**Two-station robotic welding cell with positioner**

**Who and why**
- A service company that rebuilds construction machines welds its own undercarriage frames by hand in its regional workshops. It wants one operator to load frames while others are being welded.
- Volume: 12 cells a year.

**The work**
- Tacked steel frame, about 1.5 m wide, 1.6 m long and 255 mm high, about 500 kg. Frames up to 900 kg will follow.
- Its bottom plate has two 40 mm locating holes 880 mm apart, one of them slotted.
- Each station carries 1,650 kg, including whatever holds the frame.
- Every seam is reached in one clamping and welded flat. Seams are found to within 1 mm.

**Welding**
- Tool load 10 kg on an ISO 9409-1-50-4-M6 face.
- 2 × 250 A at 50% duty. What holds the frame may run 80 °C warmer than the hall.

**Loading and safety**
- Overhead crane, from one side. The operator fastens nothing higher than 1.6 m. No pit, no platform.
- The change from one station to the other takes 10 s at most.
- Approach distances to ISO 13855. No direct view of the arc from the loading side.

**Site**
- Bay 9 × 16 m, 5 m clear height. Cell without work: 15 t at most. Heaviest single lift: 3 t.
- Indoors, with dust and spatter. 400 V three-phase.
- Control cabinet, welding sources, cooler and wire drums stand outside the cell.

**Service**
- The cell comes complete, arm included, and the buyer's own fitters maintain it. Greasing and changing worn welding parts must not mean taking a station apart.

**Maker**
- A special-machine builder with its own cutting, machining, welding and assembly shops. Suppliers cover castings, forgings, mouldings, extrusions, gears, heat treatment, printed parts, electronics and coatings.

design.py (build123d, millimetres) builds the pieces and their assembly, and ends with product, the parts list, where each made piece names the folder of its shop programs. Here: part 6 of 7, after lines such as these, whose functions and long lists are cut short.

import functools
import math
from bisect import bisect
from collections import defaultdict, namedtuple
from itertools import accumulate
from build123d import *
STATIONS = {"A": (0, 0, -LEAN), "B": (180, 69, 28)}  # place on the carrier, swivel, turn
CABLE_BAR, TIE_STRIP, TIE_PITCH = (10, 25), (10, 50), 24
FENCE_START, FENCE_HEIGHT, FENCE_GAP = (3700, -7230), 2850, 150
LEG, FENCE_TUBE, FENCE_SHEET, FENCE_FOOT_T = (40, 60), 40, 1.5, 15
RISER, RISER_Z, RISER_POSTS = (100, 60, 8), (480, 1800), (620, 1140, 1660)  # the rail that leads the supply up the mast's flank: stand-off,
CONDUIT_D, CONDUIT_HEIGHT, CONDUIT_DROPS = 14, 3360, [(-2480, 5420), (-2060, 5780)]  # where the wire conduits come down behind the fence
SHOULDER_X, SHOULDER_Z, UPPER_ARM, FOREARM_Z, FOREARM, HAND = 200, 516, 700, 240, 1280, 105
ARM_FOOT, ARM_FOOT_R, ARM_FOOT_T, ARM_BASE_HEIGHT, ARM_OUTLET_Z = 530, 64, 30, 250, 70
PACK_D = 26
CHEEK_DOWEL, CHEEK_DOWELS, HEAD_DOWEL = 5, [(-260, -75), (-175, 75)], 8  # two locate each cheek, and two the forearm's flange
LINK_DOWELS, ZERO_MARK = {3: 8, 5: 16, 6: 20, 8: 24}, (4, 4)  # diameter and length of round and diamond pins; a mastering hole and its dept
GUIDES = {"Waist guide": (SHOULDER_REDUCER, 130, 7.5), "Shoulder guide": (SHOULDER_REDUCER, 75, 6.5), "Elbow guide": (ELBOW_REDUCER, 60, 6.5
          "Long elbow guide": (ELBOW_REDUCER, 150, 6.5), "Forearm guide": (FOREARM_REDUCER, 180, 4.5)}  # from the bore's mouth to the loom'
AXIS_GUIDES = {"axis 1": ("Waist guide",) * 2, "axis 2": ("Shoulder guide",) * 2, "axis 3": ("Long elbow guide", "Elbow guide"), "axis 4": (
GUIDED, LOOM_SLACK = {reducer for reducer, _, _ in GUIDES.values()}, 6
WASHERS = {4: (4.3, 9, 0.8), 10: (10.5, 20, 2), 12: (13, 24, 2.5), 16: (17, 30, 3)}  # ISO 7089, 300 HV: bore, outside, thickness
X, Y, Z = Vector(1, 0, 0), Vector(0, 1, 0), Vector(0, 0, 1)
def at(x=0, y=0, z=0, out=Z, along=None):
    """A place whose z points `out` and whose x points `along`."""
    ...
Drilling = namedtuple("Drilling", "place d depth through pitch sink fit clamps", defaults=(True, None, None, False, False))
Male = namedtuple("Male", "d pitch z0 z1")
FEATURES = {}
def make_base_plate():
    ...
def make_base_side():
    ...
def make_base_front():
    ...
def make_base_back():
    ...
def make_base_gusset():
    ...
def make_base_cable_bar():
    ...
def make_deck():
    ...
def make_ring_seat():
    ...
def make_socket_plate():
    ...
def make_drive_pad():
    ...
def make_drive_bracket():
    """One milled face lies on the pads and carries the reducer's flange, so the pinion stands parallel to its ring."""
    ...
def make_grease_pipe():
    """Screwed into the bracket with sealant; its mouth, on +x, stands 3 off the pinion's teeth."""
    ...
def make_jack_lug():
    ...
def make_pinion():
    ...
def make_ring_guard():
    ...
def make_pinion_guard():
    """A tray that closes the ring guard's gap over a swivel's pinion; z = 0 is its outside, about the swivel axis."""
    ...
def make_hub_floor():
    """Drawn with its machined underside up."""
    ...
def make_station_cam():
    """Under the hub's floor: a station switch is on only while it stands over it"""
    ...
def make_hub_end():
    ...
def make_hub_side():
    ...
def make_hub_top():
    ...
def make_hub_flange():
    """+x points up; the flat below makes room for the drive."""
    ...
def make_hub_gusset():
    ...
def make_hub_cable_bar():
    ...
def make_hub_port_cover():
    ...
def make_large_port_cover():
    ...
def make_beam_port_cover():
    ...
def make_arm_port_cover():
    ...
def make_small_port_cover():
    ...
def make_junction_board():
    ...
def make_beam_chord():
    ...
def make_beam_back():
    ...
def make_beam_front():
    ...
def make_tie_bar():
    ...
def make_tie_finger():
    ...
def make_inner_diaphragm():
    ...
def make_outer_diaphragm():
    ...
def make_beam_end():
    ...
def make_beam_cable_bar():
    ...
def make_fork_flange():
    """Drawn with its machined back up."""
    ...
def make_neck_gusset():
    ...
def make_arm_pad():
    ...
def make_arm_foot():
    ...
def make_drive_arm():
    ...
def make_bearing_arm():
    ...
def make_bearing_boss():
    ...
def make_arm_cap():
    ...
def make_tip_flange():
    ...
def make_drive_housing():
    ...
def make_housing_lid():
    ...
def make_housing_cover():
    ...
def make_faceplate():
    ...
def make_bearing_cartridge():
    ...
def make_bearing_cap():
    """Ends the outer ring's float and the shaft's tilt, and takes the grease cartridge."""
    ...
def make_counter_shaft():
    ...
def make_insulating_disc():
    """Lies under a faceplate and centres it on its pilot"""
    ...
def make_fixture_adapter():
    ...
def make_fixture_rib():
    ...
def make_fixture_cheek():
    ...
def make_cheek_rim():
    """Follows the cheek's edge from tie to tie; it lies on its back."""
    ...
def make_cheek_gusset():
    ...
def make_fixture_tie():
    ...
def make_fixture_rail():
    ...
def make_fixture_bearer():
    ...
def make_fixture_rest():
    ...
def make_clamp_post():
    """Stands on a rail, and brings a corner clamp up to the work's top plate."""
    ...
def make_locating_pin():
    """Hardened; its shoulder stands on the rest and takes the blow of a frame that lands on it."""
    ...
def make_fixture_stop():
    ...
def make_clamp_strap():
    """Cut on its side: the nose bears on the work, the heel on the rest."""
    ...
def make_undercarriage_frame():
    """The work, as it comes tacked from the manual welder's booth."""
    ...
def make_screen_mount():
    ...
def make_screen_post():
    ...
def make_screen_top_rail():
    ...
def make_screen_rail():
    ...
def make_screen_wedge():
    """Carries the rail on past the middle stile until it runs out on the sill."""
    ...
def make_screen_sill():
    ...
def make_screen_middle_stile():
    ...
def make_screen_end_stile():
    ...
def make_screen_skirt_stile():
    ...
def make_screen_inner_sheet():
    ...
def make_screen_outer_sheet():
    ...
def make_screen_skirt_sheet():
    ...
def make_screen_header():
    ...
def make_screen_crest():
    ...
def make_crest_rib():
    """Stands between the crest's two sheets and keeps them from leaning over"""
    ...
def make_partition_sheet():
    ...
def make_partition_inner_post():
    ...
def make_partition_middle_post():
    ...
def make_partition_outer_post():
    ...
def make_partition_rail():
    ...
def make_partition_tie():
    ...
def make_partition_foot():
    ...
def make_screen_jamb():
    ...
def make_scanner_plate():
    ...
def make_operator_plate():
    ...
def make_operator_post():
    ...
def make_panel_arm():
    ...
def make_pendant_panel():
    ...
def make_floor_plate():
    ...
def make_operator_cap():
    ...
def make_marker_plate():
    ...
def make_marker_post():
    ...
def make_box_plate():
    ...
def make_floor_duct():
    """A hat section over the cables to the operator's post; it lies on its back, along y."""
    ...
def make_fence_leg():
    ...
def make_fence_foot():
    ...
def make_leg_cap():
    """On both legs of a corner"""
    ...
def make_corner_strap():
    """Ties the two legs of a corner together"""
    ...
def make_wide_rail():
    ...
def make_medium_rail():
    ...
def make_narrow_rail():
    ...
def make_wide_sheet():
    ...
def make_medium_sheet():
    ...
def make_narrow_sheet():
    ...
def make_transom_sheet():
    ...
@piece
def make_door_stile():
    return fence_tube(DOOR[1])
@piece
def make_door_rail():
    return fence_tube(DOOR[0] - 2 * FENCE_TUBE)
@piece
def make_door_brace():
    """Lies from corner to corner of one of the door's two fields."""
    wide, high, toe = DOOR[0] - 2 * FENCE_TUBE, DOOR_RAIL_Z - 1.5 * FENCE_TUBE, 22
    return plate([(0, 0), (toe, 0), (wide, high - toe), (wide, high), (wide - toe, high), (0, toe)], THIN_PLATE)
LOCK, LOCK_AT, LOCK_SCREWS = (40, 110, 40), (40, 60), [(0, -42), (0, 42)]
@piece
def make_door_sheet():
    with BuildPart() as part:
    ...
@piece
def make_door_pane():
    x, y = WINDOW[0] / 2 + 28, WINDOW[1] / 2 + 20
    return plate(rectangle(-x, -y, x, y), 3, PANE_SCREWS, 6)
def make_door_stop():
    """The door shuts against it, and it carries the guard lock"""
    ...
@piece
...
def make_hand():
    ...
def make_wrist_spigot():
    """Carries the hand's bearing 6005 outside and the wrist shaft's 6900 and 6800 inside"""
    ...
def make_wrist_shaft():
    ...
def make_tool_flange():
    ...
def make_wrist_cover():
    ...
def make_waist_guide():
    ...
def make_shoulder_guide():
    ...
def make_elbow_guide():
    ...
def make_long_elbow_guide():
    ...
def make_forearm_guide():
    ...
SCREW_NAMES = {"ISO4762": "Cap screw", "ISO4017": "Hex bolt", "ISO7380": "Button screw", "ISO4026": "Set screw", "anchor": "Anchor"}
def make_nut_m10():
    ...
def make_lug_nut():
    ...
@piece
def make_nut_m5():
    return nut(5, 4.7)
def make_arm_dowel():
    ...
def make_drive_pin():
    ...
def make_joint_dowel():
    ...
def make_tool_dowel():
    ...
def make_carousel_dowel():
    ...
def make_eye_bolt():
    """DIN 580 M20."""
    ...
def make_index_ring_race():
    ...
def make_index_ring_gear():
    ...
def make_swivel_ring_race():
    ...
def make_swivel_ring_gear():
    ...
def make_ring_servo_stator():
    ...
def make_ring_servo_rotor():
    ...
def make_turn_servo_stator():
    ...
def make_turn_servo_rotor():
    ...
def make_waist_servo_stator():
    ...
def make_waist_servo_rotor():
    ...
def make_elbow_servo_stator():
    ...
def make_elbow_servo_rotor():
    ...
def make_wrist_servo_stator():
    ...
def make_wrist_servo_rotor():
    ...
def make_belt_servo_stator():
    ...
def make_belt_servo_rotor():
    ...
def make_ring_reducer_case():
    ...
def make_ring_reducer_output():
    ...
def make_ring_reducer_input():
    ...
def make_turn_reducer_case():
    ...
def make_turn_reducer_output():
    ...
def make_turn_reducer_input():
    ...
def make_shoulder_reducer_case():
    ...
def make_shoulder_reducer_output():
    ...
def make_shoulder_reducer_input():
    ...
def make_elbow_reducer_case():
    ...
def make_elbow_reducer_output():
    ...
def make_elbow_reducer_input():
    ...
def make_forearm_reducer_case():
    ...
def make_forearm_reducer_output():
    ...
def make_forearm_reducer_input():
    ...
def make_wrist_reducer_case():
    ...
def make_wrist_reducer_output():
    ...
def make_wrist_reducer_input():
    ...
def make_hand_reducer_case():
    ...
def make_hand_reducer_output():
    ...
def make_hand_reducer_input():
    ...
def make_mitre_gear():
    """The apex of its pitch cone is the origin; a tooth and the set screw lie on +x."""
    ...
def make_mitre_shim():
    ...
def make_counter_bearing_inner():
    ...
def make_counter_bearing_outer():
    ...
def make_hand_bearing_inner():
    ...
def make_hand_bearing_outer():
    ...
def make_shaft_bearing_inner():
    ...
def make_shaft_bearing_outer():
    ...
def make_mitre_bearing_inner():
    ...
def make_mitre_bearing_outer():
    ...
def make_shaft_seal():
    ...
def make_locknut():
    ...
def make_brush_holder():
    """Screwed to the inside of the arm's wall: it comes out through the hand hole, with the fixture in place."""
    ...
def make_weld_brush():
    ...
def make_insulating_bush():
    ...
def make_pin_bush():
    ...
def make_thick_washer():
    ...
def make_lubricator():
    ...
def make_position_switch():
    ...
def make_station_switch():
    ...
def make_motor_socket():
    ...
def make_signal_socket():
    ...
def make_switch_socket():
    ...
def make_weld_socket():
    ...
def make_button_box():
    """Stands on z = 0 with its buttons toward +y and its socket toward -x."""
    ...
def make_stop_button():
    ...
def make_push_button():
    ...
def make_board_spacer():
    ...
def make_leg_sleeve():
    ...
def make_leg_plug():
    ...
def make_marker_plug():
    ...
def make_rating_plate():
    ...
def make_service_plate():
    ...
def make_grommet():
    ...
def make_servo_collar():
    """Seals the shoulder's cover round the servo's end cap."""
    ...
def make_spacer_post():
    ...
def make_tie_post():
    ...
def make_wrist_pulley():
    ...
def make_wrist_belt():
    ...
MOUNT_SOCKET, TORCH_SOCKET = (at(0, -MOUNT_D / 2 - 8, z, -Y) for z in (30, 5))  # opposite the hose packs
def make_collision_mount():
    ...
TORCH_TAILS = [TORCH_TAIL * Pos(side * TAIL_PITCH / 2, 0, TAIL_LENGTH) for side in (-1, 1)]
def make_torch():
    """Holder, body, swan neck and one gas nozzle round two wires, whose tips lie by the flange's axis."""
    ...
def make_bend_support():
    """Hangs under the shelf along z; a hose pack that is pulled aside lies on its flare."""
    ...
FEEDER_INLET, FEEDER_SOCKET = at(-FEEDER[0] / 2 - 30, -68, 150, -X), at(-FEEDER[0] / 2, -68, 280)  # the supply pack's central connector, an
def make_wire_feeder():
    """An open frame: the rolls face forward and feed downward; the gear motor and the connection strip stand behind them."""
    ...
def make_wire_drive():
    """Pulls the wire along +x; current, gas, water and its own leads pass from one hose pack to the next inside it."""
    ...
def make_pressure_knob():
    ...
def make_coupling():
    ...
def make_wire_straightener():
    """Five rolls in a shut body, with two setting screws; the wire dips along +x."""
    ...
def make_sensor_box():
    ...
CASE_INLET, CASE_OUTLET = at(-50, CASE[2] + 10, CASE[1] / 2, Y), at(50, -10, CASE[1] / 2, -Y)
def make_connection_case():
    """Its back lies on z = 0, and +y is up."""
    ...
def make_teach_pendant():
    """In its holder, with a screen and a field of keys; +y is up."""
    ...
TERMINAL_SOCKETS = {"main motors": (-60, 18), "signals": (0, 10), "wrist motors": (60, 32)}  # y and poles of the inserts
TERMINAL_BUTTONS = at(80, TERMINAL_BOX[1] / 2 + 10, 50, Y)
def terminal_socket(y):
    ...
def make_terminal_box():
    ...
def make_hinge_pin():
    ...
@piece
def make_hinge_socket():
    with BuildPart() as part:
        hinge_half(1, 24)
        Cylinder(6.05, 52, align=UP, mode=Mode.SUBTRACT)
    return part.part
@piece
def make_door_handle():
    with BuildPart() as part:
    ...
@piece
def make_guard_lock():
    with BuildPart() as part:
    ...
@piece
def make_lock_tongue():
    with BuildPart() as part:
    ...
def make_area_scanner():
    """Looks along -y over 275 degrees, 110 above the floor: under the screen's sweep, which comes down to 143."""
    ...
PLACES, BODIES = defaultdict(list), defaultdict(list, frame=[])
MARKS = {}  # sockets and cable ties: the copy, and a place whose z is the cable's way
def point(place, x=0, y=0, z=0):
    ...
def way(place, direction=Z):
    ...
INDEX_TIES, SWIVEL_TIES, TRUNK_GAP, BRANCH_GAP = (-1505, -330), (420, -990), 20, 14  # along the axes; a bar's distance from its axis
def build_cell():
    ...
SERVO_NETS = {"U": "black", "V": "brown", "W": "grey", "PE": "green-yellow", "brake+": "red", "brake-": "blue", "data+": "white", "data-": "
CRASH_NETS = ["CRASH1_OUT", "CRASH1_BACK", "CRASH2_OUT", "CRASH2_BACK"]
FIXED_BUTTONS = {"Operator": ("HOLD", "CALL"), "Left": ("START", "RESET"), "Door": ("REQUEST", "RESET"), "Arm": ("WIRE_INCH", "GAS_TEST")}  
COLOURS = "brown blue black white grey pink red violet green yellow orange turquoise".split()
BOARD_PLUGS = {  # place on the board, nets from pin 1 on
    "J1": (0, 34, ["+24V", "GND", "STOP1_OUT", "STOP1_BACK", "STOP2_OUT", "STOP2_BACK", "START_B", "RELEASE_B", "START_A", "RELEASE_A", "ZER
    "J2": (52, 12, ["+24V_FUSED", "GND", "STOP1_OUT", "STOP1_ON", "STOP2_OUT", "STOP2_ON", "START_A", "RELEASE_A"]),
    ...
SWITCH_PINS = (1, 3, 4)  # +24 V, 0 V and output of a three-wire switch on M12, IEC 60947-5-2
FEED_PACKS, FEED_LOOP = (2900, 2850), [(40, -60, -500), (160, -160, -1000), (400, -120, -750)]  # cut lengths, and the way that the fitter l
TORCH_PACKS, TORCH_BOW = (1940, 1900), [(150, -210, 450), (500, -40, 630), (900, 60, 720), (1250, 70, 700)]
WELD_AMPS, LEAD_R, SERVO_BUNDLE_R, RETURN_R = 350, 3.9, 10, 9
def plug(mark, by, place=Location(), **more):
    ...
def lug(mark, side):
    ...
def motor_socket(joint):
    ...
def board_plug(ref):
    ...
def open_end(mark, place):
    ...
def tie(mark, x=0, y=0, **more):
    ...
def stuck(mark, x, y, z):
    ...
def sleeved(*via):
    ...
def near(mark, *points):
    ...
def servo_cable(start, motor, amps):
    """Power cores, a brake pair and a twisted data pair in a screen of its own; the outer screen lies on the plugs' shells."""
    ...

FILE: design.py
def signal_cable(start, end, nets, section=0.5, amps=0.1, pins=None):
    """pins: those of the far end, if it isn't wired one to one."""
    return {"kind": f"{len(nets)}x{section} robot cable", "from": start, "to": end,
            "cores": [[net, str(k + 1), str(pins[k] if pins else k + 1), COLOURS[k], amps] for k, net in enumerate(nets)]}


def positioner_harnesses():
    trunk = {"name": "Positioner",
             "ends": {"signals": plug("signals in", "M17 12"), "J1": board_plug("J1")},
             "holds": {name: tie(name) for name in ("index low", "index high")},
             "runs": [["signals", 680, "index low", 1280, "index high", 670, *near("index high", (80, 40, 90), (220, 40, -100)), "J1"]],
             "cables": [signal_cable("signals", "J1", BOARD_PLUGS["J1"][2], amps=0.2)]}
    singles = [{"name": "Index motor", "ends": {"panel": motor_socket("index"), "index": plug("index", "M23 9")},
                "runs": [["panel", 450, "index"]], "cables": [servo_cable("panel", "index", 7.5)]}]
    for k, station in enumerate(STATIONS):
        swivel, turn, buttons, brush, hub, beam, tip, housing = (f"{word} {station}" for word in ("swivel", "turn", "buttons", "brush", "hub", "beam", "tip", "housing"))
        drive_side, bearing_side = ([f"diaphragm {station} {angle} {n}" for n in (0, 1)] for angle in (180, 0))
        box, switch, side = f"J{2 + k}", f"J{4 + k}", 2 * k - 1
        trunk["ends"] |= {swivel + " in": motor_socket(swivel), turn + " in": motor_socket(turn), swivel: plug(swivel, "M23 9", keyed="coding ring"), turn: plug(turn, "M23 9"),
                          box: board_plug(box), buttons: plug(buttons, "M12 8")}
        trunk["holds"] |= {hub: tie(hub), beam: tie(beam), **{name: tie(name, SERVO_BUNDLE_R) for name in (tip, *drive_side)}}
        trunk["runs"] += [
            [swivel + " in", 640, "index low"], [turn + " in", 630, "index low"],
            ["index high", 510, *near("index high", (0, 115 * side, 115)), swivel],
            [box, 605, *near("index high", (120, 30 * side, -220)), "index high"],
            ["index high", 1035, *near(hub, (90, -250, 250), (200, -40, 0), (90, -5, -100)), hub, 1450, beam],
            sleeved(beam, 760, drive_side[0], 618, drive_side[1], 1317, *near(housing, (1150, 0, -210)), tip),
            [tip, 605, *near(housing, (170, -100, -210), (20, -140, -240), (-140, -70, -280)), turn],
            [tip, 800, *near(housing, (170, -100, -240), (20, -140, -300), (-180, -70, -322), (-255, -70, -322), (-310, -15, -385)), buttons]]
        trunk["cables"] += [servo_cable(swivel + " in", swivel, 7.5), servo_cable(turn + " in", turn, 6.5), signal_cable(box, buttons, BOARD_PLUGS[box][2])]
        singles += [
            {"name": "Weld return " + station, "ends": {"panel": lug(f"return {station} in", X * side), "brush": lug(brush, X)},
             "holds": {**{name: tie(name, -2 * TIE_PITCH * side, -9.5) for name in ("index low", "index high")}, hub: tie(hub, 2 * TIE_PITCH), beam: tie(beam, CABLE_BAR[1] / 2 + RETURN_R, -BRANCH_GAP),
                       **{name: tie(name, RETURN_R) for name in bearing_side}},
             "runs": [["panel", (740, 870)[k], "index low", 1240, "index high", 1040, *near(hub, (150, -250, 250), (260, -40, 0), (150, 10, -90)), hub],
                      sleeved(hub, 1470, beam, 735, bearing_side[0], 618, bearing_side[1], 1367, *near(brush, (985, 0, 50)), "brush")],
             "wires": [["weld return", "panel.1", "brush.1", "120 mm2 silicone black", WELD_AMPS]]},
            {"name": "Zero switch " + station, "ends": {switch: board_plug(switch), "switch": plug("zero " + station, "M12 4")}, "holds": {"bar": tie("index high", 5 * TIE_PITCH * side, -12.5)},
             "runs": [[switch, (740, 520)[k], "bar", 700, "switch"]], "cables": [signal_cable(switch, "switch", BOARD_PLUGS[switch][2], pins=SWITCH_PINS)]},
            {"name": "Station switch " + station, "ends": {"panel": plug(f"station {station} in", "M12 4", keyed=station + "-coded"), "switch": plug("station " + station, "M12 4")},
             "runs": [["panel", (540, 1260)[k], "switch"]], "cables": [signal_cable("panel", "switch", ["+24V", f"STATION_{station}1", "GND", f"STATION_{station}2"])]}]
    return [{**harness, "after": MARKS["last housing screw"][0]} for harness in (trunk, *singles)]


def twisting(joint):
    """The loom's run through a reducer."""
    (reducer, rear, _), (_, front, _) = (GUIDES[name] for name in AXIS_GUIDES[joint])
    return sleeved(joint + " case", rear + reducer.length + reducer.height + front + LOOM_SLACK, joint + " output")


def arm_harness():
    """Thin PTFE cables in a braid, which twist on each axis inside the lined reducers: two to each main motor, and a hybrid one to each wrist motor.
    The loom is led on as each link goes on, and tied at mid travel."""
    motors = {"axis 1": ("M23 9", 0.75, 4.5, 4.2), "axis 2": ("M23 9", 0.75, 6.5, 4.2), "axis 3": ("M17 9", 0.34, 2.8, 3.8),
              **{f"axis {k}": ("M17 9", 0.14, 0.6, 4.2) for k in (4, 5, 6)}}  # plug, and the power cable's section, amps and diameter
    cables, along = [], way(MARKS["arm base"][1], X)
    for n, (motor, (_, section, amps, d)) in enumerate(motors.items()):
        loads = [(section, amps)] * 3 + [(section, 0)] + [(0.14, 0.5)] * 2 + [(0.14, 0.1)] * 2 + [(0.14, 0)]
        cores = [(f"{motor} {net}", str(k), f"{colour} {size} mm2", load) for k, ((net, colour), (size, load)) in enumerate(zip(SERVO_NETS.items(), loads), 1)]
        for kind, across, socket, part in ([(f"4x{section} + 2x0.14", d, "main motors", cores[:6]), ("2x0.14 twisted screened", 3, "signals", cores[6:])] if n < 3 else
                                           [("6x0.14 + (2x0.14 twisted)C hybrid", d, "wrist motors", cores)]):
            cables.append({"kind": kind + " PTFE 600 V robot cable", "d": across, "from": socket, "to": motor,
                           "cores": [[net, str(len(part) * (n % 3) + k), *rest] for k, (net, *rest) in enumerate(part, 1)]})
    ends = {**{name: plug("terminal box", f"heavy-duty {poles}", terminal_socket(y), keyed="coding pins", fitted_in_place=True, amps=10, after="@arm base")
               for name, (y, poles) in TERMINAL_SOCKETS.items()},
            **{motor: plug(motor, by, keyed="coding ring", fitted_in_place=True) for motor, (by, *_) in motors.items()}}
    return {"name": "Arm", "after": "@axis 1 reducer", "cables": cables, "ends": ends,
            "holds": {**{name: tie(name, after=f"@{joint} reducer") for joint in AXIS_GUIDES for name in (joint + " case", joint + " output")},
                      "axis 4 case": tie("axis 4 case", after=MARKS["axis 4"][0]),  # tied before the drive goes into the tube
                      **{name: {"at": near("arm base", (x, 0, ARM_OUTLET_Z))[0], "along": along} for name, x in (("manifold", -300), ("inlet", -200))},
                      "forearm": {"at": near("axis 4 case", (0, 0, 90))[0], "along": way(MARKS["axis 4 case"][1])}},
            "runs": [*({"via": [name, 186 if y else 171, "manifold"], "cover": "conduit 12"} for name, (y, _) in TERMINAL_SOCKETS.items()),
                     {"via": ["manifold", 101, "inlet"], "cover": "conduit 23"}, sleeved("inlet", 395, *near("arm base", (-120, -70, 60), (0, -180, 58)), "axis 1"),
                     sleeved("inlet", 250, *near("arm base", (-50, 0, 5)), "axis 1 case"), *map(twisting, AXIS_GUIDES),
                     sleeved("axis 1 output", 295, *near("carousel", (70, -30, 170), (150, -70, 205)), "axis 2 case"),
                     sleeved("axis 1 output", 300, *near("carousel", (60, -30, 145), (160, -95, 110)), "axis 2"),
                     sleeved("axis 2 output", 785, *near("upper arm", (50, 0, 110), (130, 0, 85), (UPPER_ARM / 2, 0, 62), (UPPER_ARM - 50, 0, 95)), "axis 3 output"),
                     ["axis 3 case", 120, "axis 3"],
                     sleeved("axis 3 case", 935, *near("elbow", (-50, -90, 15), (-130, -42, 50), (-215, -38, 120), (-235, -20, 215), (-100, 0, FOREARM_Z - 20)), "forearm"),
                     sleeved("forearm", 91, "axis 4 case"), ["forearm", 120, "axis 4"],
                     sleeved("axis 4 output", 250, "axis 5"), sleeved("axis 4 output", 250, "axis 6")]}


def pack_cable(start, end, wire=True):
    """Cooled current cable, gas hose and control cores in one jacket, with or without a liner for the wire."""
    return {"kind": f"black water-cooled MIG hose pack 250 A with {'wire liner, ' * wire}gas hose and control cores, robot cable", "d": PACK_D, "from": start, "to": end}


def hose_pack(name, start, end, *via):
    """start and end: a name and its fitting."""
    return {"name": name, "ends": dict((start, end)), "runs": [[start[0], *via, end[0]]], "cables": [pack_cable(start[0], end[0])]}


def welding_harnesses():
    """Each feeder pushes its wire through a hanging loop, which serves axes 1 to 3, to a drive on the elbow; that pulls it, and pushes it on over the forearm to the torch."""
    mast = [f"mast {k}" for k in range(1, len(RISER_POSTS) + 2)]
    supply = {"name": "Feeder supply", "ends": {"source": open_end(mast[-1], at(-700, -280, 1755, X))}, "holds": {name: tie(name) for name in mast}, "cables": [],
              "runs": [{"via": [mast[0], 560, mast[1], 524, mast[2], 524, mast[3], 2230, *near(mast[3], (-40, -130, 600), (-150, -220, 1500)), "source"], "cover": "sleeve"}]}
    packs = []
    for k, tail in enumerate(TORCH_TAILS, 1):
        name, drive = f"feeder {k}", f"drive {k}"
        packs += [hose_pack(f"Feed pack {k}", (name, plug(name + " outlet", "fitting")), (drive, plug(drive + " inlet", "fitting")), FEED_PACKS[k - 1], *near(name, *FEED_LOOP), *near(drive + " inlet", (0, 0, 220))),
                  hose_pack(f"Torch pack {k}", (drive, plug(drive + " outlet", "fitting")), ("torch", plug("torch", "fitting", tail, fitted_in_place=True)), TORCH_PACKS[k - 1], *near("elbow", *((x, y + 36 * (3 - 2 * k), z) for x, y, z in TORCH_BOW)))]
        supply["ends"][name] = plug(name, "fitting", FEEDER_INLET)
        supply["runs"].append([name, (810, 760)[k - 1], mast[0]])
        supply["cables"].append(pack_cable("source", name, wire=False))
    sensor = {"name": "Seam sensor", "ends": {"feeder": plug("feeder 2", "M12 8", FEEDER_SOCKET), "box": plug("sensor box", "M12 8")}, "runs": [["feeder", 295, "box"]],
              "cables": [signal_cable("feeder", "box", ["+24V", "GND", "SEARCH", "TOUCH", "ARC+", "ARC-"], amps=0.3) | {"kind": "6x0.34 screened cable"}]}
    crash = {"name": "Collision mount", "ends": {"mount": plug("collision mount", "M8 4"), "torch": plug("torch", "M8 4", TORCH_SOCKET)},
             "runs": [["mount", 100, "torch"]], "cables": [signal_cable("torch", "mount", CRASH_NETS, 0.25)]}
    return [*packs, supply, sensor, crash]


def button_nets(name):
    return ["+24V", "GND", *(f"{name.upper()}_{net}" for net in ("STOP1_OUT", "STOP1_BACK", "STOP2_OUT", "STOP2_BACK", *FIXED_BUTTONS[name]))]


def button_harness(name, end, holds, *lengths):
    holds = {f"mount {k}": hold for k, hold in enumerate(holds, 1)}
    return {"name": name + " buttons", "ends": {"box": plug(name + " buttons", "M12 8"), "controller": end}, "holds": holds,
            "runs": [["box", *(item for leg in zip(lengths, [*holds, "controller"]) for item in leg)]], "cables": [signal_cable("controller", "box", button_nets(name))]}


def safety_harnesses():
    lock = {"name": "Guard lock", "ends": {"lock": plug("guard lock", "M12 8", at(0, -LOCK[1] / 2, LOCK[2] / 2, -Y)), "controller": open_end("guard lock", at(110, -1470, 18, Y))},
            "holds": {f"leg {k}": stuck("Door leg", -LEG[0] / 2, LEG[1] / 2 + LEAD_R, z) for k, z in enumerate((1890, 2310, 2730), 1)},
            "runs": [["lock", 365, "leg 1", 425, "leg 2", 425, "leg 3", 215, "controller"]],
            "cables": [signal_cable("controller", "lock", ["+24V", "GND", "DOOR1_OUT", "DOOR1_BACK", "DOOR2_OUT", "DOOR2_BACK", "UNLOCK", "LOCKED"])]}
    uprights = {"Left": ("Left leg", LEAD_R, 0, at(5, -250, 5, Y), 345, 330), "Door": ("Door leg", -LEG[0] / 2, -LEG[1] / 2 - LEAD_R, at(-LEG[0] / 2, -250, 5, Y), 420, 300)}
    buttons = [button_harness(name, open_end(mark, end), [stuck(mark, x, y, z) for z in (850, 500, 150)], first, 355, 355, last) for name, (mark, x, y, end, first, last) in uprights.items()]
    buttons.append(button_harness("Arm", plug("terminal box", "M12 8", TERMINAL_BUTTONS), [], 330))
    buttons.append(button_harness("Operator", plug("button case", "M12 8", CASE_INLET), [], 230))
    pendant = ["+24V", "GND", *(f"PENDANT_{net}" for net in ("STOP1_OUT", "STOP1_BACK", "STOP2_OUT", "STOP2_BACK", "ENABLE1", "ENABLE2", "TX+", "TX-", "RX+", "RX-"))]
    ready = {"kind": "teach pendant lead 12x0.34 with two twisted screened pairs", "d": 10}
    post = [{"name": "Pendant", "ends": {"pendant": plug("pendant", "M17 12"), "case": plug("pendant case", "M17 12", CASE_INLET)},
             "runs": [["pendant", 2000, *near("Operator post", (120, 370, 750), (40, 300, 560), (-20, 240, 900), (30, 170, 1230)), "case"]], "cables": [signal_cable("case", "pendant", pendant) | ready]},
            {"name": "Pendant line", "ends": {"case": plug("pendant case", "M17 12", CASE_OUTLET), "controller": open_end("Operator post", at(140, 330, 8, -Y))},
             "runs": [["case", 700, *near("Operator post", (-70, 110, 200), (-30, 210, 30)), "controller"]], "cables": [signal_cable("controller", "case", pendant) | ready]},
            {"name": "Operator line", "ends": {"case": plug("button case", "M12 8", CASE_OUTLET), "controller": open_end("Operator post", at(240, 250, 5, -Y))},
             "runs": [["case", 715, "controller"]], "cables": [signal_cable("controller", "case", button_nets("Operator"))]}]
    scanners = [{"name": name, "ends": {"scanner": plug(name, "M12 8"), "controller": open_end(name, at(0, 15, 130, -Z))}, "runs": [["scanner", 95, "controller"]],
                 "cables": [signal_cable("controller", "scanner", ["+24V", "GND", *(f"{net}_{k}" for net in ("FREE1", "FREE2", "FIELD_A1", "FIELD_A2", "FIELD_B1", "FIELD_B2"))], 0.25, 0.3)]}
                for k, name in enumerate(("Scanner 1", "Scanner 2"), 1)]
    earths = [{"name": name, "ends": {"stud": lug(name, X), "cabinet": open_end(name, at(140, 0, 4, -X))}, "runs": [["stud", 132, "cabinet"]],
               "wires": [["PE", "stud.1", "cabinet.1", "16 mm2 flex green-yellow"]]} for name in ("Base earth", "Stand earth")]
    return [lock, *buttons, *post, *scanners, *earths]


def wire_conduits():
    """Bowden tubes that bring the welding wire over the fence from the user's drums beside the welding sources, and from the straighteners down into the feeders."""
    def end(mark, sense=1):
        return ["frame", point(MARKS[mark][1]), way(MARKS[mark][1], Z * sense)]

    routes = []
    for k, (x, y) in enumerate(CONDUIT_DROPS, 1):
        start = MARKS[f"conduit {k}"][1].position
        crest = ["frame", [round((start.X + x) / 2), round((start.Y + y) / 2), CONDUIT_HEIGHT], [round(v, 3) for v in Vector(x - start.X, y - start.Y, -400 * k).normalized()]]
        routes += [[end(f"conduit {k}"), crest, ["frame", [x, y, FENCE_HEIGHT - 300], [0, 0, -1]], ["frame", [x, y, 600], [0, 0, -1]], ["frame", [x - 600, y, CONDUIT_D / 2], [-1, 0, 0]]],
                   [end(f"straightener {k}"), end(f"feeder {k} inlet", -1)]]
    return [{"d": CONDUIT_D, "finish": "black rubber", "through": route} for route in routes]


# =====================================================================================================================
# Parts list

LIGHT, DARK, BLACK, BLUE, RED = "#cbc9c4 paint", "#1d262d paint", "#121416 paint", "#0c4668 paint", "#dc4f68 paint"
FENCE_GREY, CAST_GREY, BARE = "#a3a49e paint", "#a9a4a6 paint", "steel"
S355, S235, DC01, C45, A356, AL6061 = "structural steel S355", "mild steel S235", "steel DC01", "steel C45", "aluminium A356", "aluminium 6061-T6"

MADE = [  # material, finish, pieces
    (S355, DARK, "Base plate, Base side, Base front, Base back, Base gusset, Base cable bar, Deck, Ring seat, Drive bracket"),
    (S355, LIGHT, "Hub floor, Hub end, Hub side, Hub top, Hub flange, Hub gusset, Hub cable bar"),
    (S355, LIGHT, "Beam chord, Beam back, Beam front, Inner diaphragm, Outer diaphragm, Beam end, Beam cable bar, Fork flange, Neck gusset"),
    (S355, LIGHT, "Arm pad, Arm foot, Drive arm, Bearing arm, Arm cap, Tip flange, Mast flange"),
    (S355, DARK, "Stand plate, Stand drum, Stand lid, Boom, Boom cap, Arm table, Mast seat, Mast, Mast cap, Mast gusset, Feeder shelf"),
    (S355, BLUE, "Fixture adapter, Fixture rib, Fixture cheek, Fixture tie, Fixture rail, Fixture rest"),
    (S355, "#e0a010 paint", "Fixture stop"),
    (S235, LIGHT, "Screen mount, Screen post, Screen top rail, Screen rail, Screen sill, Screen middle stile, Screen end stile, Screen skirt stile"),
    (DC01, LIGHT, "Screen inner sheet, Screen outer sheet, Screen skirt sheet"),
    (DC01, DARK, "Screen header, Screen crest, Crest rib, Ring guard, Pinion guard, Hub port cover, Large port cover, Beam port cover, Arm port cover, Small port cover"),
    (DC01, BLACK, "Shoulder cover, Wrist cover"),
    ("PA12", "black plastic", "Elbow cover"),
    (S235, BLACK, "Drive carrier, Riser"),
    (S235, CAST_GREY, "Housing cover, Socket plate"),
    (S235, FENCE_GREY, "Fence leg, Fence foot, Wide rail, Medium rail, Narrow rail, Door stile, Door rail, Door brace, Door stop, Tongue plate"),
    (DC01, FENCE_GREY, "Wide sheet, Medium sheet, Narrow sheet, Transom sheet, Door sheet"),
    (S355, LIGHT, "Bearing boss"),
    ("PC", "#10201c plastic", "Door pane"),
    ("case-hardening steel 16MnCr5", BARE, "Pinion"),
    (C45, "blackened steel", "Faceplate, Bearing cartridge, Counter shaft, Clamp strap, Wrist spigot, Wrist shaft, Tool flange"),
    (A356, CAST_GREY, "Drive housing, Housing lid"),
    ("ductile iron", RED, "Arm base"),
    (A356, RED, "Carousel, Upper arm, Elbow housing, Forearm"),
    (A356, BLACK, "Wrist body"),
    (AL6061, RED, "Shoulder cap, Elbow cap"),
    (AL6061, BLACK, "Turntable, Wrist cheek, Hand"),
    (A356, BLACK, "Belt cover"),
    ("FR4", "green plastic", "Junction board"),
    ("PA12", "black plastic", "Shoulder guide, Elbow guide, Forearm guide"),
    ("phenolic laminate", "#5a3820 plastic", "Insulating disc"),
    (AL6061, "aluminium", "Bearing cap"),
    (S355, DARK, "Jack lug, Station cam"),
    (S235, LIGHT, "Screen wedge, Pendant panel"),
    (S235, FENCE_GREY, "Leg cap, Corner strap, Box plate, Screen jamb"),
    (S235, BLACK, "Partition inner post, Partition middle post, Partition outer post, Partition rail, Partition tie, Partition foot, Scanner plate, Operator plate, Floor duct"),
    (DC01, BLACK, "Partition sheet"),
    (S355, DARK, "Drive pad"),
    (S355, LIGHT, "Tie bar, Tie finger"),
    (S235, "zinc steel", "Grease pipe"),
    ("case-hardening steel 16MnCr5", BARE, "Locating pin"),
    (S235, "#e0701c paint", "Marker plate, Marker post"),
    ("PA12", "black plastic", "Waist guide, Long elbow guide, Bend support"),
    (S355, DARK, "Jib, Jib post"),
    (S355, BLUE, "Fixture bearer, Cheek rim, Cheek gusset, Clamp post"),
    (S235, DARK, "Operator post, Operator cap, Panel arm, Floor plate"),
]

SERVO_WORDS = "AC servo motor 400 V {} with 24 V holding brake, absolute encoder and 630 V hybrid socket"
BOUGHT = [  # what is ordered, finish, its pieces with their grams
    ("sealed crossed-roller slewing ring bearing 1100, ground inner gear m6 z124, run-out 0.05", "blackened steel", {"Index ring race": 122000, "Index ring gear": 143000}),
    ("sealed crossed-roller slewing ring bearing 1116, ground outer gear m6 z184, run-out 0.05", "blackened steel", {"Swivel ring race": 107000, "Swivel ring gear": 130000}),
    (SERVO_WORDS.format("3.7 kW 12 Nm, to 4500 rpm,"), BLACK, {"Ring servo stator": 18000, "Ring servo rotor": 7000}),
    (SERVO_WORDS.format("3 kW 14.3 Nm, to 4500 rpm,"), BLACK, {"Turn servo stator": 10500, "Turn servo rotor": 3800}),
    (SERVO_WORDS.format("2 kW 9.5 Nm, to 4500 rpm,"), BLACK, {"Waist servo stator": 7000, "Waist servo rotor": 2600}),
    (SERVO_WORDS.format("1.2 kW 4 Nm, to 6000 rpm,"), BLACK, {"Elbow servo stator": 3200, "Elbow servo rotor": 1100}),
    (SERVO_WORDS.format("200 W 0.64 Nm, to 6000 rpm,"), BLACK, {"Wrist servo stator": 1050, "Wrist servo rotor": 300}),
    (SERVO_WORDS.format("200 W 0.64 Nm, to 6000 rpm, tapped flange,"), BLACK, {"Belt servo stator": 1050, "Belt servo rotor": 300}),
    ("cycloidal reducer 156:1, 1600 Nm", BLACK, {"Ring reducer case": 22000, "Ring reducer output": 12000, "Ring reducer input": 500}),
    ("hollow cycloidal reducer 290:1, 3400 Nm", BLACK, {"Turn reducer case": 32000, "Turn reducer output": 36000, "Turn reducer input": 200}),
    ("hollow cycloidal reducer 140:1, 1600 Nm", BLACK, {"Shoulder reducer case": 16000, "Shoulder reducer output": 17000, "Shoulder reducer input": 200}),
    ("hollow cycloidal reducer 160:1, 520 Nm", BLACK, {"Elbow reducer case": 6500, "Elbow reducer output": 6500, "Elbow reducer input": 120}),
    ("hollow cycloidal reducer 100:1, 100 Nm", BLACK, {"Forearm reducer case": 2500, "Forearm reducer output": 2000, "Forearm reducer input": 80}),
    ("strain wave reducer 80:1, 35 Nm, with output bearing", BARE, {"Wrist reducer case": 300, "Wrist reducer output": 250, "Wrist reducer input": 50}),
    ("strain wave reducer 50:1, 21 Nm, with input shaft and output bearing", BARE, {"Hand reducer case": 420, "Hand reducer output": 400, "Hand reducer input": 60}),
    ("hardened and ground mitre bevel gear m1.5 z20, bore 10", BARE, {"Mitre gear": 40}),
    ("shim washer 10x13x0.5", BARE, {"Mitre shim": 0.2}),
    ("spherical roller bearing 22216", BARE, {"Counter bearing inner": 900, "Counter bearing outer": 1200}),
    ("radial shaft seal 100x140x12 NBR", "black rubber", {"Shaft seal": 160}),
    ("self-locking locknut KMK16 M80x2", BARE, {"Locknut": 450}),
    ("insulating flange bush for M12, glass-epoxy", "#8a9a60 plastic", {"Insulating bush": 7}),
    ("insulating bush 20x25x40, ground glass-epoxy tube", "#8a9a60 plastic", {"Pin bush": 13}),
    ("hardened diamond locating pin 20x60, press-fit shank", BARE, {"Drive pin": 120}),
    ("hardened washer DIN 6340 13x35x5", "blackened steel", {"Thick washer": 33}),
    ("ribbed tube plug 60x40", "black plastic", {"Leg plug": 18}),
    ("ribbed tube plug 60x60", "black plastic", {"Marker plug": 25}),
    ("self-adhesive aluminium plate 105x148", "aluminium", {"Rating plate": 42}),
    ("self-adhesive aluminium plate 74x105", "aluminium", {"Service plate": 21}),
    ("eye bolt DIN 580 M20", "zinc steel", {"Eye bolt": 420}),
    ("weld current brush 600 A, copper-graphite, in its insulated sprung holder", "copper", {"Brush holder": 1100, "Weld brush": 420}),
    ("grease cartridge 60 ml", "#b02838 plastic", {"Lubricator": 130}),
    ("inductive switch M18 24 V, 8 mm range", "nickel", {"Position switch": 130}),
    ("inductive safety switch M18 24 V, 8 mm range, two monitored outputs", "nickel", {"Station switch": 110}),
    ("M23 9-pole hybrid servo bulkhead socket 630 V, with coding ring", "nickel", {"Motor socket": 90}),
    ("M17 12-pole signal bulkhead socket", "nickel", {"Signal socket": 55}),
    ("M12 4-pole bulkhead socket, one A-coded and one B-coded", "nickel", {"Switch socket": 30}),
    ("insulated weld current socket 600 A with M10 stud", "brass", {"Weld socket": 130}),
    ("push-button box, three places, 24 V", "#c4bfb4 plastic", {"Button box": 700}),
    ("emergency stop button 22 mm, two channels", "#e02820 plastic", {"Stop button": 45}),
    ("push button 22 mm 24 V", "black plastic", {"Push button": 20}),
    ("hexagon spacer M4x15", "brass", {"Board spacer": 5}),
    ("spacer sleeve 16x10.5x40", "zinc steel", {"Leg sleeve": 36}),
    ("cable grommet 25 NBR", "black rubber", {"Grommet": 6}),
    ("sealing grommet 112 NBR", "black rubber", {"Servo collar": 20}),
    ("hexagon spacer M10x80, class 8.8", "zinc steel", {"Spacer post": 150}),
    ("cable tie post M5x70", "zinc steel", {"Tie post": 22}),
    ("toothed pulley HTD 5M, 24 teeth", "aluminium", {"Wrist pulley": 35}),
    ("toothed belt HTD 520-5M-9", "black rubber", {"Wrist belt": 18}),
    ("torch collision mount with two break contacts", "aluminium", {"Collision mount": 800}),
    ("water-cooled tandem MIG robot torch 2 x 250 A with insulating holder", "nickel", {"Torch": 3000}),
    ("open four-roll wire feeder 42 V with gas valve", BLACK, {"Wire feeder": 9000}),
    ("open four-roll pulling wire drive 42 V for robots", BLACK, {"Wire drive": 3500}),
    ("pressure knob M8 for feed rolls", "#d02838 plastic", {"Pressure knob": 60}),
    ("brass quick coupling M24x1.5 for hose pack or wire conduit", "brass", {"Coupling": 200}),
    ("five-roll wire straightener", "#a82838 paint", {"Wire straightener": 1400}),
    ("touch and arc sensor unit 24 V", DARK, {"Sensor box": 2500}),
    ("connection case 180x520x110 with terminal rail and two sockets", LIGHT, {"Connection case": 7000}),
    ("robot teach pendant 24 V with enabling switch, in its wall holder", "#2a2e33 plastic", {"Teach pendant": 1900}),
    ("robot terminal box with coded heavy-duty sockets: 18-pole and 32-pole 500 V 16 A for motors, 10-pole for encoders", LIGHT, {"Terminal box": 14000}),
    ("weld-on lift-off hinge 140", FENCE_GREY, {"Hinge pin": 290, "Hinge socket": 170}),
    ("bow handle 120", "black plastic", {"Door handle": 70}),
    ("solenoid guard lock 24 V, 1500 N, with escape release and actuator", "#b02838 plastic", {"Guard lock": 350, "Lock tongue": 40}),
    ("safety laser scanner 24 V, 275 degrees, 9 m field, with foot", "#e0c010 plastic", {"Area scanner": 1500}),
    ("tacked undercarriage frame of a construction machine", BARE, {"Undercarriage frame": 495000}),
]
STANDARD = {"Nut M10": "ISO4032 M10", "Lug nut": "ISO7040 M10", "Nut M5": "ISO4032 M5", "Arm dowel": "ISO2338 16x60", "Carousel dowel": "ISO2338 10x40",
            "Joint dowel": "ISO2338 16x40", "Tool dowel": "ISO2338 6x14", "Mitre bearing inner": "BEARING 6800", "Mitre bearing outer": "BEARING 6800",
            "Hand bearing inner": "BEARING 6005", "Hand bearing outer": "BEARING 6005", "Shaft bearing inner": "BEARING 6900", "Shaft bearing outer": "BEARING 6900"}

REAMED_TOGETHER = [["Carousel", "Turntable"]]  # their pin holes, at a trial assembly


def folder(name):
    return name.lower().replace(" ", "_")

def threads(name):
    make = globals()["make_" + folder(name)]
    make()
    return [*({"male": False, "d": f.d, "pitch": f.pitch, "from": point(f.place), "to": point(f.place, z=-f.depth)} for f in FEATURES[make] if isinstance(f, Drilling) and f.pitch),
            *({"male": True, "d": f.d, "pitch": f.pitch, "from": [0, 0, f.z1], "to": [0, 0, f.z0]} for f in FEATURES[make] if isinstance(f, Male))]


def parts_list():
    pieces = {name: {"bought": bought} for name, bought in STANDARD.items()}
    for material, finish, names in MADE:
        for name in names.split(", "):
            pieces[name] = {"folder": folder(name), "material": material, "finish": finish, "threads": threads(name)}
    for bought, finish, parts in BOUGHT:
        material = "rubber NBR" if "rubber" in finish else "PA6" if "plastic" in finish else finish if finish in ("copper", "brass", "aluminium") else "steel"
        for name, grams in parts.items():
            pieces[name] = {"bought": bought, "finish": finish, "material": material, "grams": grams, "threads": threads(name)}
    for kind, word in SCREW_NAMES.items():
        for name in (name for name in PLACES if name.startswith(word + " M")):
            size = name.split()[-1]
            pieces[name] = {"bought": "concrete screw " + size, "material": "steel", "finish": "zinc steel", "hosted": True} if kind == "anchor" else {"bought": f"{kind} {size}"}
    pieces |= {f"Washer M{size}": {"bought": f"ISO7089 M{size}"} for size in WASHERS}
    pieces |= {f"Dowel {d}x{LINK_DOWELS[d]}": {"bought": f"ISO2338 {d}x{LINK_DOWELS[d]}"} for d in (CHEEK_DOWEL, HEAD_DOWEL)}
    pieces |= {f"Diamond pin {d}x{length}": {"bought": f"hardened diamond locating pin {d}x{length}, press-fit shank", "finish": BARE, "material": "steel"} for d, length in LINK_DOWELS.items()}
    pieces["Insulating bush"]["material"] = pieces["Pin bush"]["material"] = "FR4"
    pieces["Lock tongue"].update(material="steel", finish="zinc steel")
    pieces["Undercarriage frame"]["prop"] = True
    return pieces


if __name__ == "__main__":
    build_cell()
    assembly = Compound(children=[
        *[place * make_base_plate() for place in PLACES["Base plate"]],  # Base plate
        *[place * make_base_side() for place in PLACES["Base side"]],  # Base side
        *[place * make_base_front() for place in PLACES["Base front"]],  # Base front
        *[place * make_base_back() for place in PLACES["Base back"]],  # Base back
        *[place * make_base_gusset() for place in PLACES["Base gusset"]],  # Base gusset
        *[place * make_base_cable_bar() for place in PLACES["Base cable bar"]],  # Base cable bar
        *[place * make_deck() for place in PLACES["Deck"]],  # Deck
        *[place * make_ring_seat() for place in PLACES["Ring seat"]],  # Ring seat
        *[place * make_jack_lug() for place in PLACES["Jack lug"]],  # Jack lug
        *[place * make_drive_bracket() for place in PLACES["Drive bracket"]],  # Drive bracket
        *[place * make_drive_pad() for place in PLACES["Drive pad"]],  # Drive pad
        *[place * make_grease_pipe() for place in PLACES["Grease pipe"]],  # Grease pipe
        *[place * make_ring_reducer_case() for place in PLACES["Ring reducer case"]],  # Ring reducer case
        *[place * make_ring_reducer_output() for place in PLACES["Ring reducer output"]],  # Ring reducer output
        *[place * make_ring_reducer_input() for place in PLACES["Ring reducer input"]],  # Ring reducer input
        *[place * make_ring_servo_stator() for place in PLACES["Ring servo stator"]],  # Ring servo stator
        *[place * make_ring_servo_rotor() for place in PLACES["Ring servo rotor"]],  # Ring servo rotor
        *[place * make_pinion() for place in PLACES["Pinion"]],  # Pinion
        *[place * make_joint_dowel() for place in PLACES["Joint dowel"]],  # Joint dowel
        *[place * make_index_ring_race() for place in PLACES["Index ring race"]],  # Index ring race
        *[place * make_index_ring_gear() for place in PLACES["Index ring gear"]],  # Index ring gear
        *[place * make_nut_m10() for place in PLACES["Nut M10"]],  # Nut M10
        *[place * make_station_switch() for place in PLACES["Station switch"]],  # Station switch
        *[place * make_socket_plate() for place in PLACES["Socket plate"]],  # Socket plate
        *[place * make_motor_socket() for place in PLACES["Motor socket"]],  # Motor socket
        *[place * make_signal_socket() for place in PLACES["Signal socket"]],  # Signal socket
        *[place * make_switch_socket() for place in PLACES["Switch socket"]],  # Switch socket
        *[place * make_weld_socket() for place in PLACES["Weld socket"]],  # Weld socket
        *[place * make_hub_floor() for place in PLACES["Hub floor"]],  # Hub floor
        *[place * make_hub_side() for place in PLACES["Hub side"]],  # Hub side
        *[place * make_hub_cable_bar() for place in PLACES["Hub cable bar"]],  # Hub cable bar
        *[place * make_hub_end() for place in PLACES["Hub end"]],  # Hub end
        *[place * make_hub_top() for place in PLACES["Hub top"]],  # Hub top
        *[place * make_hub_flange() for place in PLACES["Hub flange"]],  # Hub flange
        *[place * make_hub_gusset() for place in PLACES["Hub gusset"]],  # Hub gusset
        *[place * make_station_cam() for place in PLACES["Station cam"]],  # Station cam
        *[place * make_lubricator() for place in PLACES["Lubricator"]],  # Lubricator
        *[place * make_board_spacer() for place in PLACES["Board spacer"]],  # Board spacer
        *[place * make_junction_board() for place in PLACES["Junction board"]],  # Junction board
        *[place * make_swivel_ring_race() for place in PLACES["Swivel ring race"]],  # Swivel ring race
        *[place * make_swivel_ring_gear() for place in PLACES["Swivel ring gear"]],  # Swivel ring gear
        *[place * make_ring_guard() for place in PLACES["Ring guard"]],  # Ring guard
        *[place * make_spacer_post() for place in PLACES["Spacer post"]],  # Spacer post
        *[place * make_pinion_guard() for place in PLACES["Pinion guard"]],  # Pinion guard
        *[place * make_position_switch() for place in PLACES["Position switch"]],  # Position switch
        *[place * make_beam_front() for place in PLACES["Beam front"]],  # Beam front
        *[place * make_beam_chord() for place in PLACES["Beam chord"]],  # Beam chord
        *[place * make_inner_diaphragm() for place in PLACES["Inner diaphragm"]],  # Inner diaphragm
        *[place * make_outer_diaphragm() for place in PLACES["Outer diaphragm"]],  # Outer diaphragm
        *[place * make_tie_bar() for place in PLACES["Tie bar"]],  # Tie bar
        *[place * make_tie_finger() for place in PLACES["Tie finger"]],  # Tie finger
        *[place * make_beam_end() for place in PLACES["Beam end"]],  # Beam end
        *[place * make_beam_cable_bar() for place in PLACES["Beam cable bar"]],  # Beam cable bar
        *[place * make_beam_back() for place in PLACES["Beam back"]],  # Beam back
        *[place * make_fork_flange() for place in PLACES["Fork flange"]],  # Fork flange
        *[place * make_neck_gusset() for place in PLACES["Neck gusset"]],  # Neck gusset
        *[place * make_arm_pad() for place in PLACES["Arm pad"]],  # Arm pad
        *[place * make_arm_dowel() for place in PLACES["Arm dowel"]],  # Arm dowel
        *[place * make_drive_arm() for place in PLACES["Drive arm"]],  # Drive arm
        *[place * make_arm_foot() for place in PLACES["Arm foot"]],  # Arm foot
        *[place * make_tip_flange() for place in PLACES["Tip flange"]],  # Tip flange
        *[place * make_bearing_arm() for place in PLACES["Bearing arm"]],  # Bearing arm
        *[place * make_bearing_boss() for place in PLACES["Bearing boss"]],  # Bearing boss
        *[place * make_arm_cap() for place in PLACES["Arm cap"]],  # Arm cap
        *[place * make_bearing_cartridge() for place in PLACES["Bearing cartridge"]],  # Bearing cartridge
        *[place * make_shaft_seal() for place in PLACES["Shaft seal"]],  # Shaft seal
        *[place * make_counter_shaft() for place in PLACES["Counter shaft"]],  # Counter shaft
        *[place * make_counter_bearing_inner() for place in PLACES["Counter bearing inner"]],  # Counter bearing inner
        *[place * make_counter_bearing_outer() for place in PLACES["Counter bearing outer"]],  # Counter bearing outer
        *[place * make_locknut() for place in PLACES["Locknut"]],  # Locknut
        *[place * make_bearing_cap() for place in PLACES["Bearing cap"]],  # Bearing cap
        *[place * make_insulating_disc() for place in PLACES["Insulating disc"]],  # Insulating disc
        *[place * make_faceplate() for place in PLACES["Faceplate"]],  # Faceplate
        *[place * make_insulating_bush() for place in PLACES["Insulating bush"]],  # Insulating bush
        *[place * make_thick_washer() for place in PLACES["Thick washer"]],  # Thick washer
        *[place * make_drive_pin() for place in PLACES["Drive pin"]],  # Drive pin
        *[place * make_pin_bush() for place in PLACES["Pin bush"]],  # Pin bush
        *[place * make_brush_holder() for place in PLACES["Brush holder"]],  # Brush holder
        *[place * make_weld_brush() for place in PLACES["Weld brush"]],  # Weld brush
        *[place * make_drive_housing() for place in PLACES["Drive housing"]],  # Drive housing
        *[place * make_lug_nut() for place in PLACES["Lug nut"]],  # Lug nut
        *[place * make_turn_reducer_case() for place in PLACES["Turn reducer case"]],  # Turn reducer case
        *[place * make_turn_reducer_output() for place in PLACES["Turn reducer output"]],  # Turn reducer output
        *[place * make_turn_reducer_input() for place in PLACES["Turn reducer input"]],  # Turn reducer input
        *[place * make_turn_servo_stator() for place in PLACES["Turn servo stator"]],  # Turn servo stator
        *[place * make_turn_servo_rotor() for place in PLACES["Turn servo rotor"]],  # Turn servo rotor
        *[place * make_grommet() for place in PLACES["Grommet"]],  # Grommet
        *[place * make_button_box() for place in PLACES["Button box"]],  # Button box
        *[place * make_push_button() for place in PLACES["Push button"]],  # Push button
        *[place * make_stop_button() for place in PLACES["Stop button"]],  # Stop button
        *[place * make_housing_cover() for place in PLACES["Housing cover"]],  # Housing cover
        *[place * make_rating_plate() for place in PLACES["Rating plate"]],  # Rating plate
        *[place * make_service_plate() for place in PLACES["Service plate"]],  # Service plate
        *[place * make_housing_lid() for place in PLACES["Housing lid"]],  # Housing lid
        *[place * make_large_port_cover() for place in PLACES["Large port cover"]],  # Large port cover
        *[place * make_hub_port_cover() for place in PLACES["Hub port cover"]],  # Hub port cover
        *[place * make_small_port_cover() for place in PLACES["Small port cover"]],  # Small port cover
        *[place * make_beam_port_cover() for place in PLACES["Beam port cover"]],  # Beam port cover
        *[place * make_arm_port_cover() for place in PLACES["Arm port cover"]],  # Arm port cover
        *[place * make_screen_mount() for place in PLACES["Screen mount"]],  # Screen mount
        *[place * make_screen_post() for place in PLACES["Screen post"]],  # Screen post
        *[place * make_screen_top_rail() for place in PLACES["Screen top rail"]],  # Screen top rail
        *[place * make_screen_rail() for place in PLACES["Screen rail"]],  # Screen rail
        *[place * make_screen_middle_stile() for place in PLACES["Screen middle stile"]],  # Screen middle stile
        *[place * make_screen_end_stile() for place in PLACES["Screen end stile"]],  # Screen end stile
        *[place * make_screen_skirt_stile() for place in PLACES["Screen skirt stile"]],  # Screen skirt stile
        *[place * make_screen_sill() for place in PLACES["Screen sill"]],  # Screen sill
        *[place * make_screen_inner_sheet() for place in PLACES["Screen inner sheet"]],  # Screen inner sheet
        *[place * make_screen_outer_sheet() for place in PLACES["Screen outer sheet"]],  # Screen outer sheet
        *[place * make_screen_skirt_sheet() for place in PLACES["Screen skirt sheet"]],  # Screen skirt sheet
        *[place * make_screen_wedge() for place in PLACES["Screen wedge"]],  # Screen wedge
        *[place * make_screen_header() for place in PLACES["Screen header"]],  # Screen header
        *[place * make_screen_crest() for place in PLACES["Screen crest"]],  # Screen crest
        *[place * make_crest_rib() for place in PLACES["Crest rib"]],  # Crest rib
        *[place * make_fixture_tie() for place in PLACES["Fixture tie"]],  # Fixture tie
        *[place * make_fixture_cheek() for place in PLACES["Fixture cheek"]],  # Fixture cheek
        *[place * make_fixture_rib() for place in PLACES["Fixture rib"]],  # Fixture rib
        *[place * make_fixture_adapter() for place in PLACES["Fixture adapter"]],  # Fixture adapter
        *[place * make_fixture_rail() for place in PLACES["Fixture rail"]],  # Fixture rail
        *[place * make_fixture_rest() for place in PLACES["Fixture rest"]],  # Fixture rest
        *[place * make_fixture_bearer() for place in PLACES["Fixture bearer"]],  # Fixture bearer
        *[place * make_cheek_rim() for place in PLACES["Cheek rim"]],  # Cheek rim
        *[place * make_cheek_gusset() for place in PLACES["Cheek gusset"]],  # Cheek gusset
        *[place * make_clamp_post() for place in PLACES["Clamp post"]],  # Clamp post
        *[place * make_locating_pin() for place in PLACES["Locating pin"]],  # Locating pin
        *[place * make_fixture_stop() for place in PLACES["Fixture stop"]],  # Fixture stop
        *[place * make_eye_bolt() for place in PLACES["Eye bolt"]],  # Eye bolt
        *[place * make_undercarriage_frame() for place in PLACES["Undercarriage frame"]],  # Undercarriage frame
        *[place * make_clamp_strap() for place in PLACES["Clamp strap"]],  # Clamp strap
        *[place * make_stand_plate() for place in PLACES["Stand plate"]],  # Stand plate
        *[place * make_stand_drum() for place in PLACES["Stand drum"]],  # Stand drum
        *[place * make_stand_lid() for place in PLACES["Stand lid"]],  # Stand lid
        *[place * make_boom() for place in PLACES["Boom"]],  # Boom
        *[place * make_boom_cap() for place in PLACES["Boom cap"]],  # Boom cap
        *[place * make_arm_table() for place in PLACES["Arm table"]],  # Arm table
        *[place * make_mast_seat() for place in PLACES["Mast seat"]],  # Mast seat
        *[place * make_box_plate() for place in PLACES["Box plate"]],  # Box plate
        *[place * make_mast_flange() for place in PLACES["Mast flange"]],  # Mast flange
        *[place * make_mast() for place in PLACES["Mast"]],  # Mast
        *[place * make_mast_cap() for place in PLACES["Mast cap"]],  # Mast cap
        *[place * make_mast_gusset() for place in PLACES["Mast gusset"]],  # Mast gusset
        *[place * make_feeder_shelf() for place in PLACES["Feeder shelf"]],  # Feeder shelf
        *[place * make_jib() for place in PLACES["Jib"]],  # Jib
        *[place * make_jib_post() for place in PLACES["Jib post"]],  # Jib post
        *[place * make_riser() for place in PLACES["Riser"]],  # Riser
        *[place * make_tie_post() for place in PLACES["Tie post"]],  # Tie post
        *[place * make_wire_feeder() for place in PLACES["Wire feeder"]],  # Wire feeder
        *[place * make_wire_drive() for place in PLACES["Wire drive"]],  # Wire drive
        *[place * make_pressure_knob() for place in PLACES["Pressure knob"]],  # Pressure knob
        *[place * make_coupling() for place in PLACES["Coupling"]],  # Coupling
        *[place * make_wire_straightener() for place in PLACES["Wire straightener"]],  # Wire straightener
        *[place * make_sensor_box() for place in PLACES["Sensor box"]],  # Sensor box
        *[place * make_bend_support() for place in PLACES["Bend support"]],  # Bend support
        *[place * make_terminal_box() for place in PLACES["Terminal box"]],  # Terminal box
        *[place * make_arm_base() for place in PLACES["Arm base"]],  # Arm base
        *[place * make_shoulder_reducer_case() for place in PLACES["Shoulder reducer case"]],  # Shoulder reducer case
        *[place * make_shoulder_reducer_output() for place in PLACES["Shoulder reducer output"]],  # Shoulder reducer output
        *[place * make_shoulder_reducer_input() for place in PLACES["Shoulder reducer input"]],  # Shoulder reducer input
        *[place * make_shoulder_guide() for place in PLACES["Shoulder guide"]],  # Shoulder guide
        *[place * make_waist_guide() for place in PLACES["Waist guide"]],  # Waist guide
        *[place * make_waist_servo_stator() for place in PLACES["Waist servo stator"]],  # Waist servo stator
        *[place * make_waist_servo_rotor() for place in PLACES["Waist servo rotor"]],  # Waist servo rotor
        *[place * make_turntable() for place in PLACES["Turntable"]],  # Turntable
        *[place * make_carousel_dowel() for place in PLACES["Carousel dowel"]],  # Carousel dowel
        *[place * make_carousel() for place in PLACES["Carousel"]],  # Carousel
        *[place * make_upper_arm() for place in PLACES["Upper arm"]],  # Upper arm
        *[place * make_elbow_housing() for place in PLACES["Elbow housing"]],  # Elbow housing
        *[place * make_elbow_reducer_case() for place in PLACES["Elbow reducer case"]],  # Elbow reducer case
        *[place * make_elbow_reducer_output() for place in PLACES["Elbow reducer output"]],  # Elbow reducer output
        *[place * make_elbow_reducer_input() for place in PLACES["Elbow reducer input"]],  # Elbow reducer input
        *[place * make_elbow_guide() for place in PLACES["Elbow guide"]],  # Elbow guide
        *[place * make_long_elbow_guide() for place in PLACES["Long elbow guide"]],  # Long elbow guide
        *[place * make_elbow_servo_stator() for place in PLACES["Elbow servo stator"]],  # Elbow servo stator
        *[place * make_elbow_servo_rotor() for place in PLACES["Elbow servo rotor"]],  # Elbow servo rotor
        *[place * make_forearm() for place in PLACES["Forearm"]],  # Forearm
        *[place * make_forearm_reducer_case() for place in PLACES["Forearm reducer case"]],  # Forearm reducer case
        *[place * make_forearm_reducer_output() for place in PLACES["Forearm reducer output"]],  # Forearm reducer output
        *[place * make_forearm_reducer_input() for place in PLACES["Forearm reducer input"]],  # Forearm reducer input
        *[place * make_forearm_guide() for place in PLACES["Forearm guide"]],  # Forearm guide
        *[place * make_wrist_servo_stator() for place in PLACES["Wrist servo stator"]],  # Wrist servo stator
        *[place * make_wrist_servo_rotor() for place in PLACES["Wrist servo rotor"]],  # Wrist servo rotor
        *[place * make_wrist_body() for place in PLACES["Wrist body"]],  # Wrist body
        *[place * make_wrist_cover() for place in PLACES["Wrist cover"]],  # Wrist cover
        *[place * make_wrist_cheek() for place in PLACES["Wrist cheek"]],  # Wrist cheek
        *[place * make_belt_servo_stator() for place in PLACES["Belt servo stator"]],  # Belt servo stator
        *[place * make_belt_servo_rotor() for place in PLACES["Belt servo rotor"]],  # Belt servo rotor
        *[place * make_wrist_reducer_case() for place in PLACES["Wrist reducer case"]],  # Wrist reducer case
        *[place * make_wrist_reducer_output() for place in PLACES["Wrist reducer output"]],  # Wrist reducer output
        *[place * make_wrist_reducer_input() for place in PLACES["Wrist reducer input"]],  # Wrist reducer input
        *[place * make_hand() for place in PLACES["Hand"]],  # Hand
        *[place * make_wrist_spigot() for place in PLACES["Wrist spigot"]],  # Wrist spigot
        *[place * make_hand_bearing_inner() for place in PLACES["Hand bearing inner"]],  # Hand bearing inner
        *[place * make_hand_bearing_outer() for place in PLACES["Hand bearing outer"]],  # Hand bearing outer
        *[place * make_mitre_bearing_inner() for place in PLACES["Mitre bearing inner"]],  # Mitre bearing inner
        *[place * make_mitre_bearing_outer() for place in PLACES["Mitre bearing outer"]],  # Mitre bearing outer
        *[place * make_shaft_bearing_inner() for place in PLACES["Shaft bearing inner"]],  # Shaft bearing inner
        *[place * make_shaft_bearing_outer() for place in PLACES["Shaft bearing outer"]],  # Shaft bearing outer
        *[place * make_wrist_shaft() for place in PLACES["Wrist shaft"]],  # Wrist shaft
        *[place * make_mitre_shim() for place in PLACES["Mitre shim"]],  # Mitre shim
        *[place * make_mitre_gear() for place in PLACES["Mitre gear"]],  # Mitre gear
        *[place * make_hand_reducer_case() for place in PLACES["Hand reducer case"]],  # Hand reducer case
        *[place * make_hand_reducer_output() for place in PLACES["Hand reducer output"]],  # Hand reducer output
        *[place * make_hand_reducer_input() for place in PLACES["Hand reducer input"]],  # Hand reducer input
        *[place * make_wrist_pulley() for place in PLACES["Wrist pulley"]],  # Wrist pulley
        *[place * make_wrist_belt() for place in PLACES["Wrist belt"]],  # Wrist belt
        *[place * make_belt_cover() for place in PLACES["Belt cover"]],  # Belt cover
        *[place * make_tool_flange() for place in PLACES["Tool flange"]],  # Tool flange
        *[place * make_tool_dowel() for place in PLACES["Tool dowel"]],  # Tool dowel
        *[place * make_collision_mount() for place in PLACES["Collision mount"]],  # Collision mount
        *[place * make_torch() for place in PLACES["Torch"]],  # Torch
        *[place * make_shoulder_cover() for place in PLACES["Shoulder cover"]],  # Shoulder cover
        *[place * make_servo_collar() for place in PLACES["Servo collar"]],  # Servo collar
        *[place * make_shoulder_cap() for place in PLACES["Shoulder cap"]],  # Shoulder cap
        *[place * make_elbow_cap() for place in PLACES["Elbow cap"]],  # Elbow cap
        *[place * make_elbow_cover() for place in PLACES["Elbow cover"]],  # Elbow cover
        *[place * make_drive_carrier() for place in PLACES["Drive carrier"]],  # Drive carrier
        *[place * make_partition_inner_post() for place in PLACES["Partition inner post"]],  # Partition inner post
        *[place * make_partition_foot() for place in PLACES["Partition foot"]],  # Partition foot
        *[place * make_partition_tie() for place in PLACES["Partition tie"]],  # Partition tie
        *[place * make_partition_middle_post() for place in PLACES["Partition middle post"]],  # Partition middle post
        *[place * make_partition_rail() for place in PLACES["Partition rail"]],  # Partition rail
        *[place * make_partition_outer_post() for place in PLACES["Partition outer post"]],  # Partition outer post
        *[place * make_partition_sheet() for place in PLACES["Partition sheet"]],  # Partition sheet
        *[place * make_screen_jamb() for place in PLACES["Screen jamb"]],  # Screen jamb
        *[place * make_scanner_plate() for place in PLACES["Scanner plate"]],  # Scanner plate
        *[place * make_area_scanner() for place in PLACES["Area scanner"]],  # Area scanner
        *[place * make_operator_plate() for place in PLACES["Operator plate"]],  # Operator plate
        *[place * make_operator_post() for place in PLACES["Operator post"]],  # Operator post
        *[place * make_operator_cap() for place in PLACES["Operator cap"]],  # Operator cap
        *[place * make_panel_arm() for place in PLACES["Panel arm"]],  # Panel arm
        *[place * make_pendant_panel() for place in PLACES["Pendant panel"]],  # Pendant panel
        *[place * make_connection_case() for place in PLACES["Connection case"]],  # Connection case
        *[place * make_teach_pendant() for place in PLACES["Teach pendant"]],  # Teach pendant
        *[place * make_floor_plate() for place in PLACES["Floor plate"]],  # Floor plate
        *[place * make_marker_plate() for place in PLACES["Marker plate"]],  # Marker plate
        *[place * make_marker_post() for place in PLACES["Marker post"]],  # Marker post
        *[place * make_marker_plug() for place in PLACES["Marker plug"]],  # Marker plug
        *[place * make_floor_duct() for place in PLACES["Floor duct"]],  # Floor duct
        *[place * make_fence_leg() for place in PLACES["Fence leg"]],  # Fence leg
        *[place * make_wide_rail() for place in PLACES["Wide rail"]],  # Wide rail
        *[place * make_fence_foot() for place in PLACES["Fence foot"]],  # Fence foot
        *[place * make_wide_sheet() for place in PLACES["Wide sheet"]],  # Wide sheet
        *[place * make_leg_sleeve() for place in PLACES["Leg sleeve"]],  # Leg sleeve
        *[place * make_narrow_rail() for place in PLACES["Narrow rail"]],  # Narrow rail
        *[place * make_transom_sheet() for place in PLACES["Transom sheet"]],  # Transom sheet
        *[place * make_hinge_pin() for place in PLACES["Hinge pin"]],  # Hinge pin
        *[place * make_door_stop() for place in PLACES["Door stop"]],  # Door stop
        *[place * make_medium_rail() for place in PLACES["Medium rail"]],  # Medium rail
        *[place * make_medium_sheet() for place in PLACES["Medium sheet"]],  # Medium sheet
        *[place * make_leg_cap() for place in PLACES["Leg cap"]],  # Leg cap
        *[place * make_leg_plug() for place in PLACES["Leg plug"]],  # Leg plug
        *[place * make_corner_strap() for place in PLACES["Corner strap"]],  # Corner strap
        *[place * make_narrow_sheet() for place in PLACES["Narrow sheet"]],  # Narrow sheet
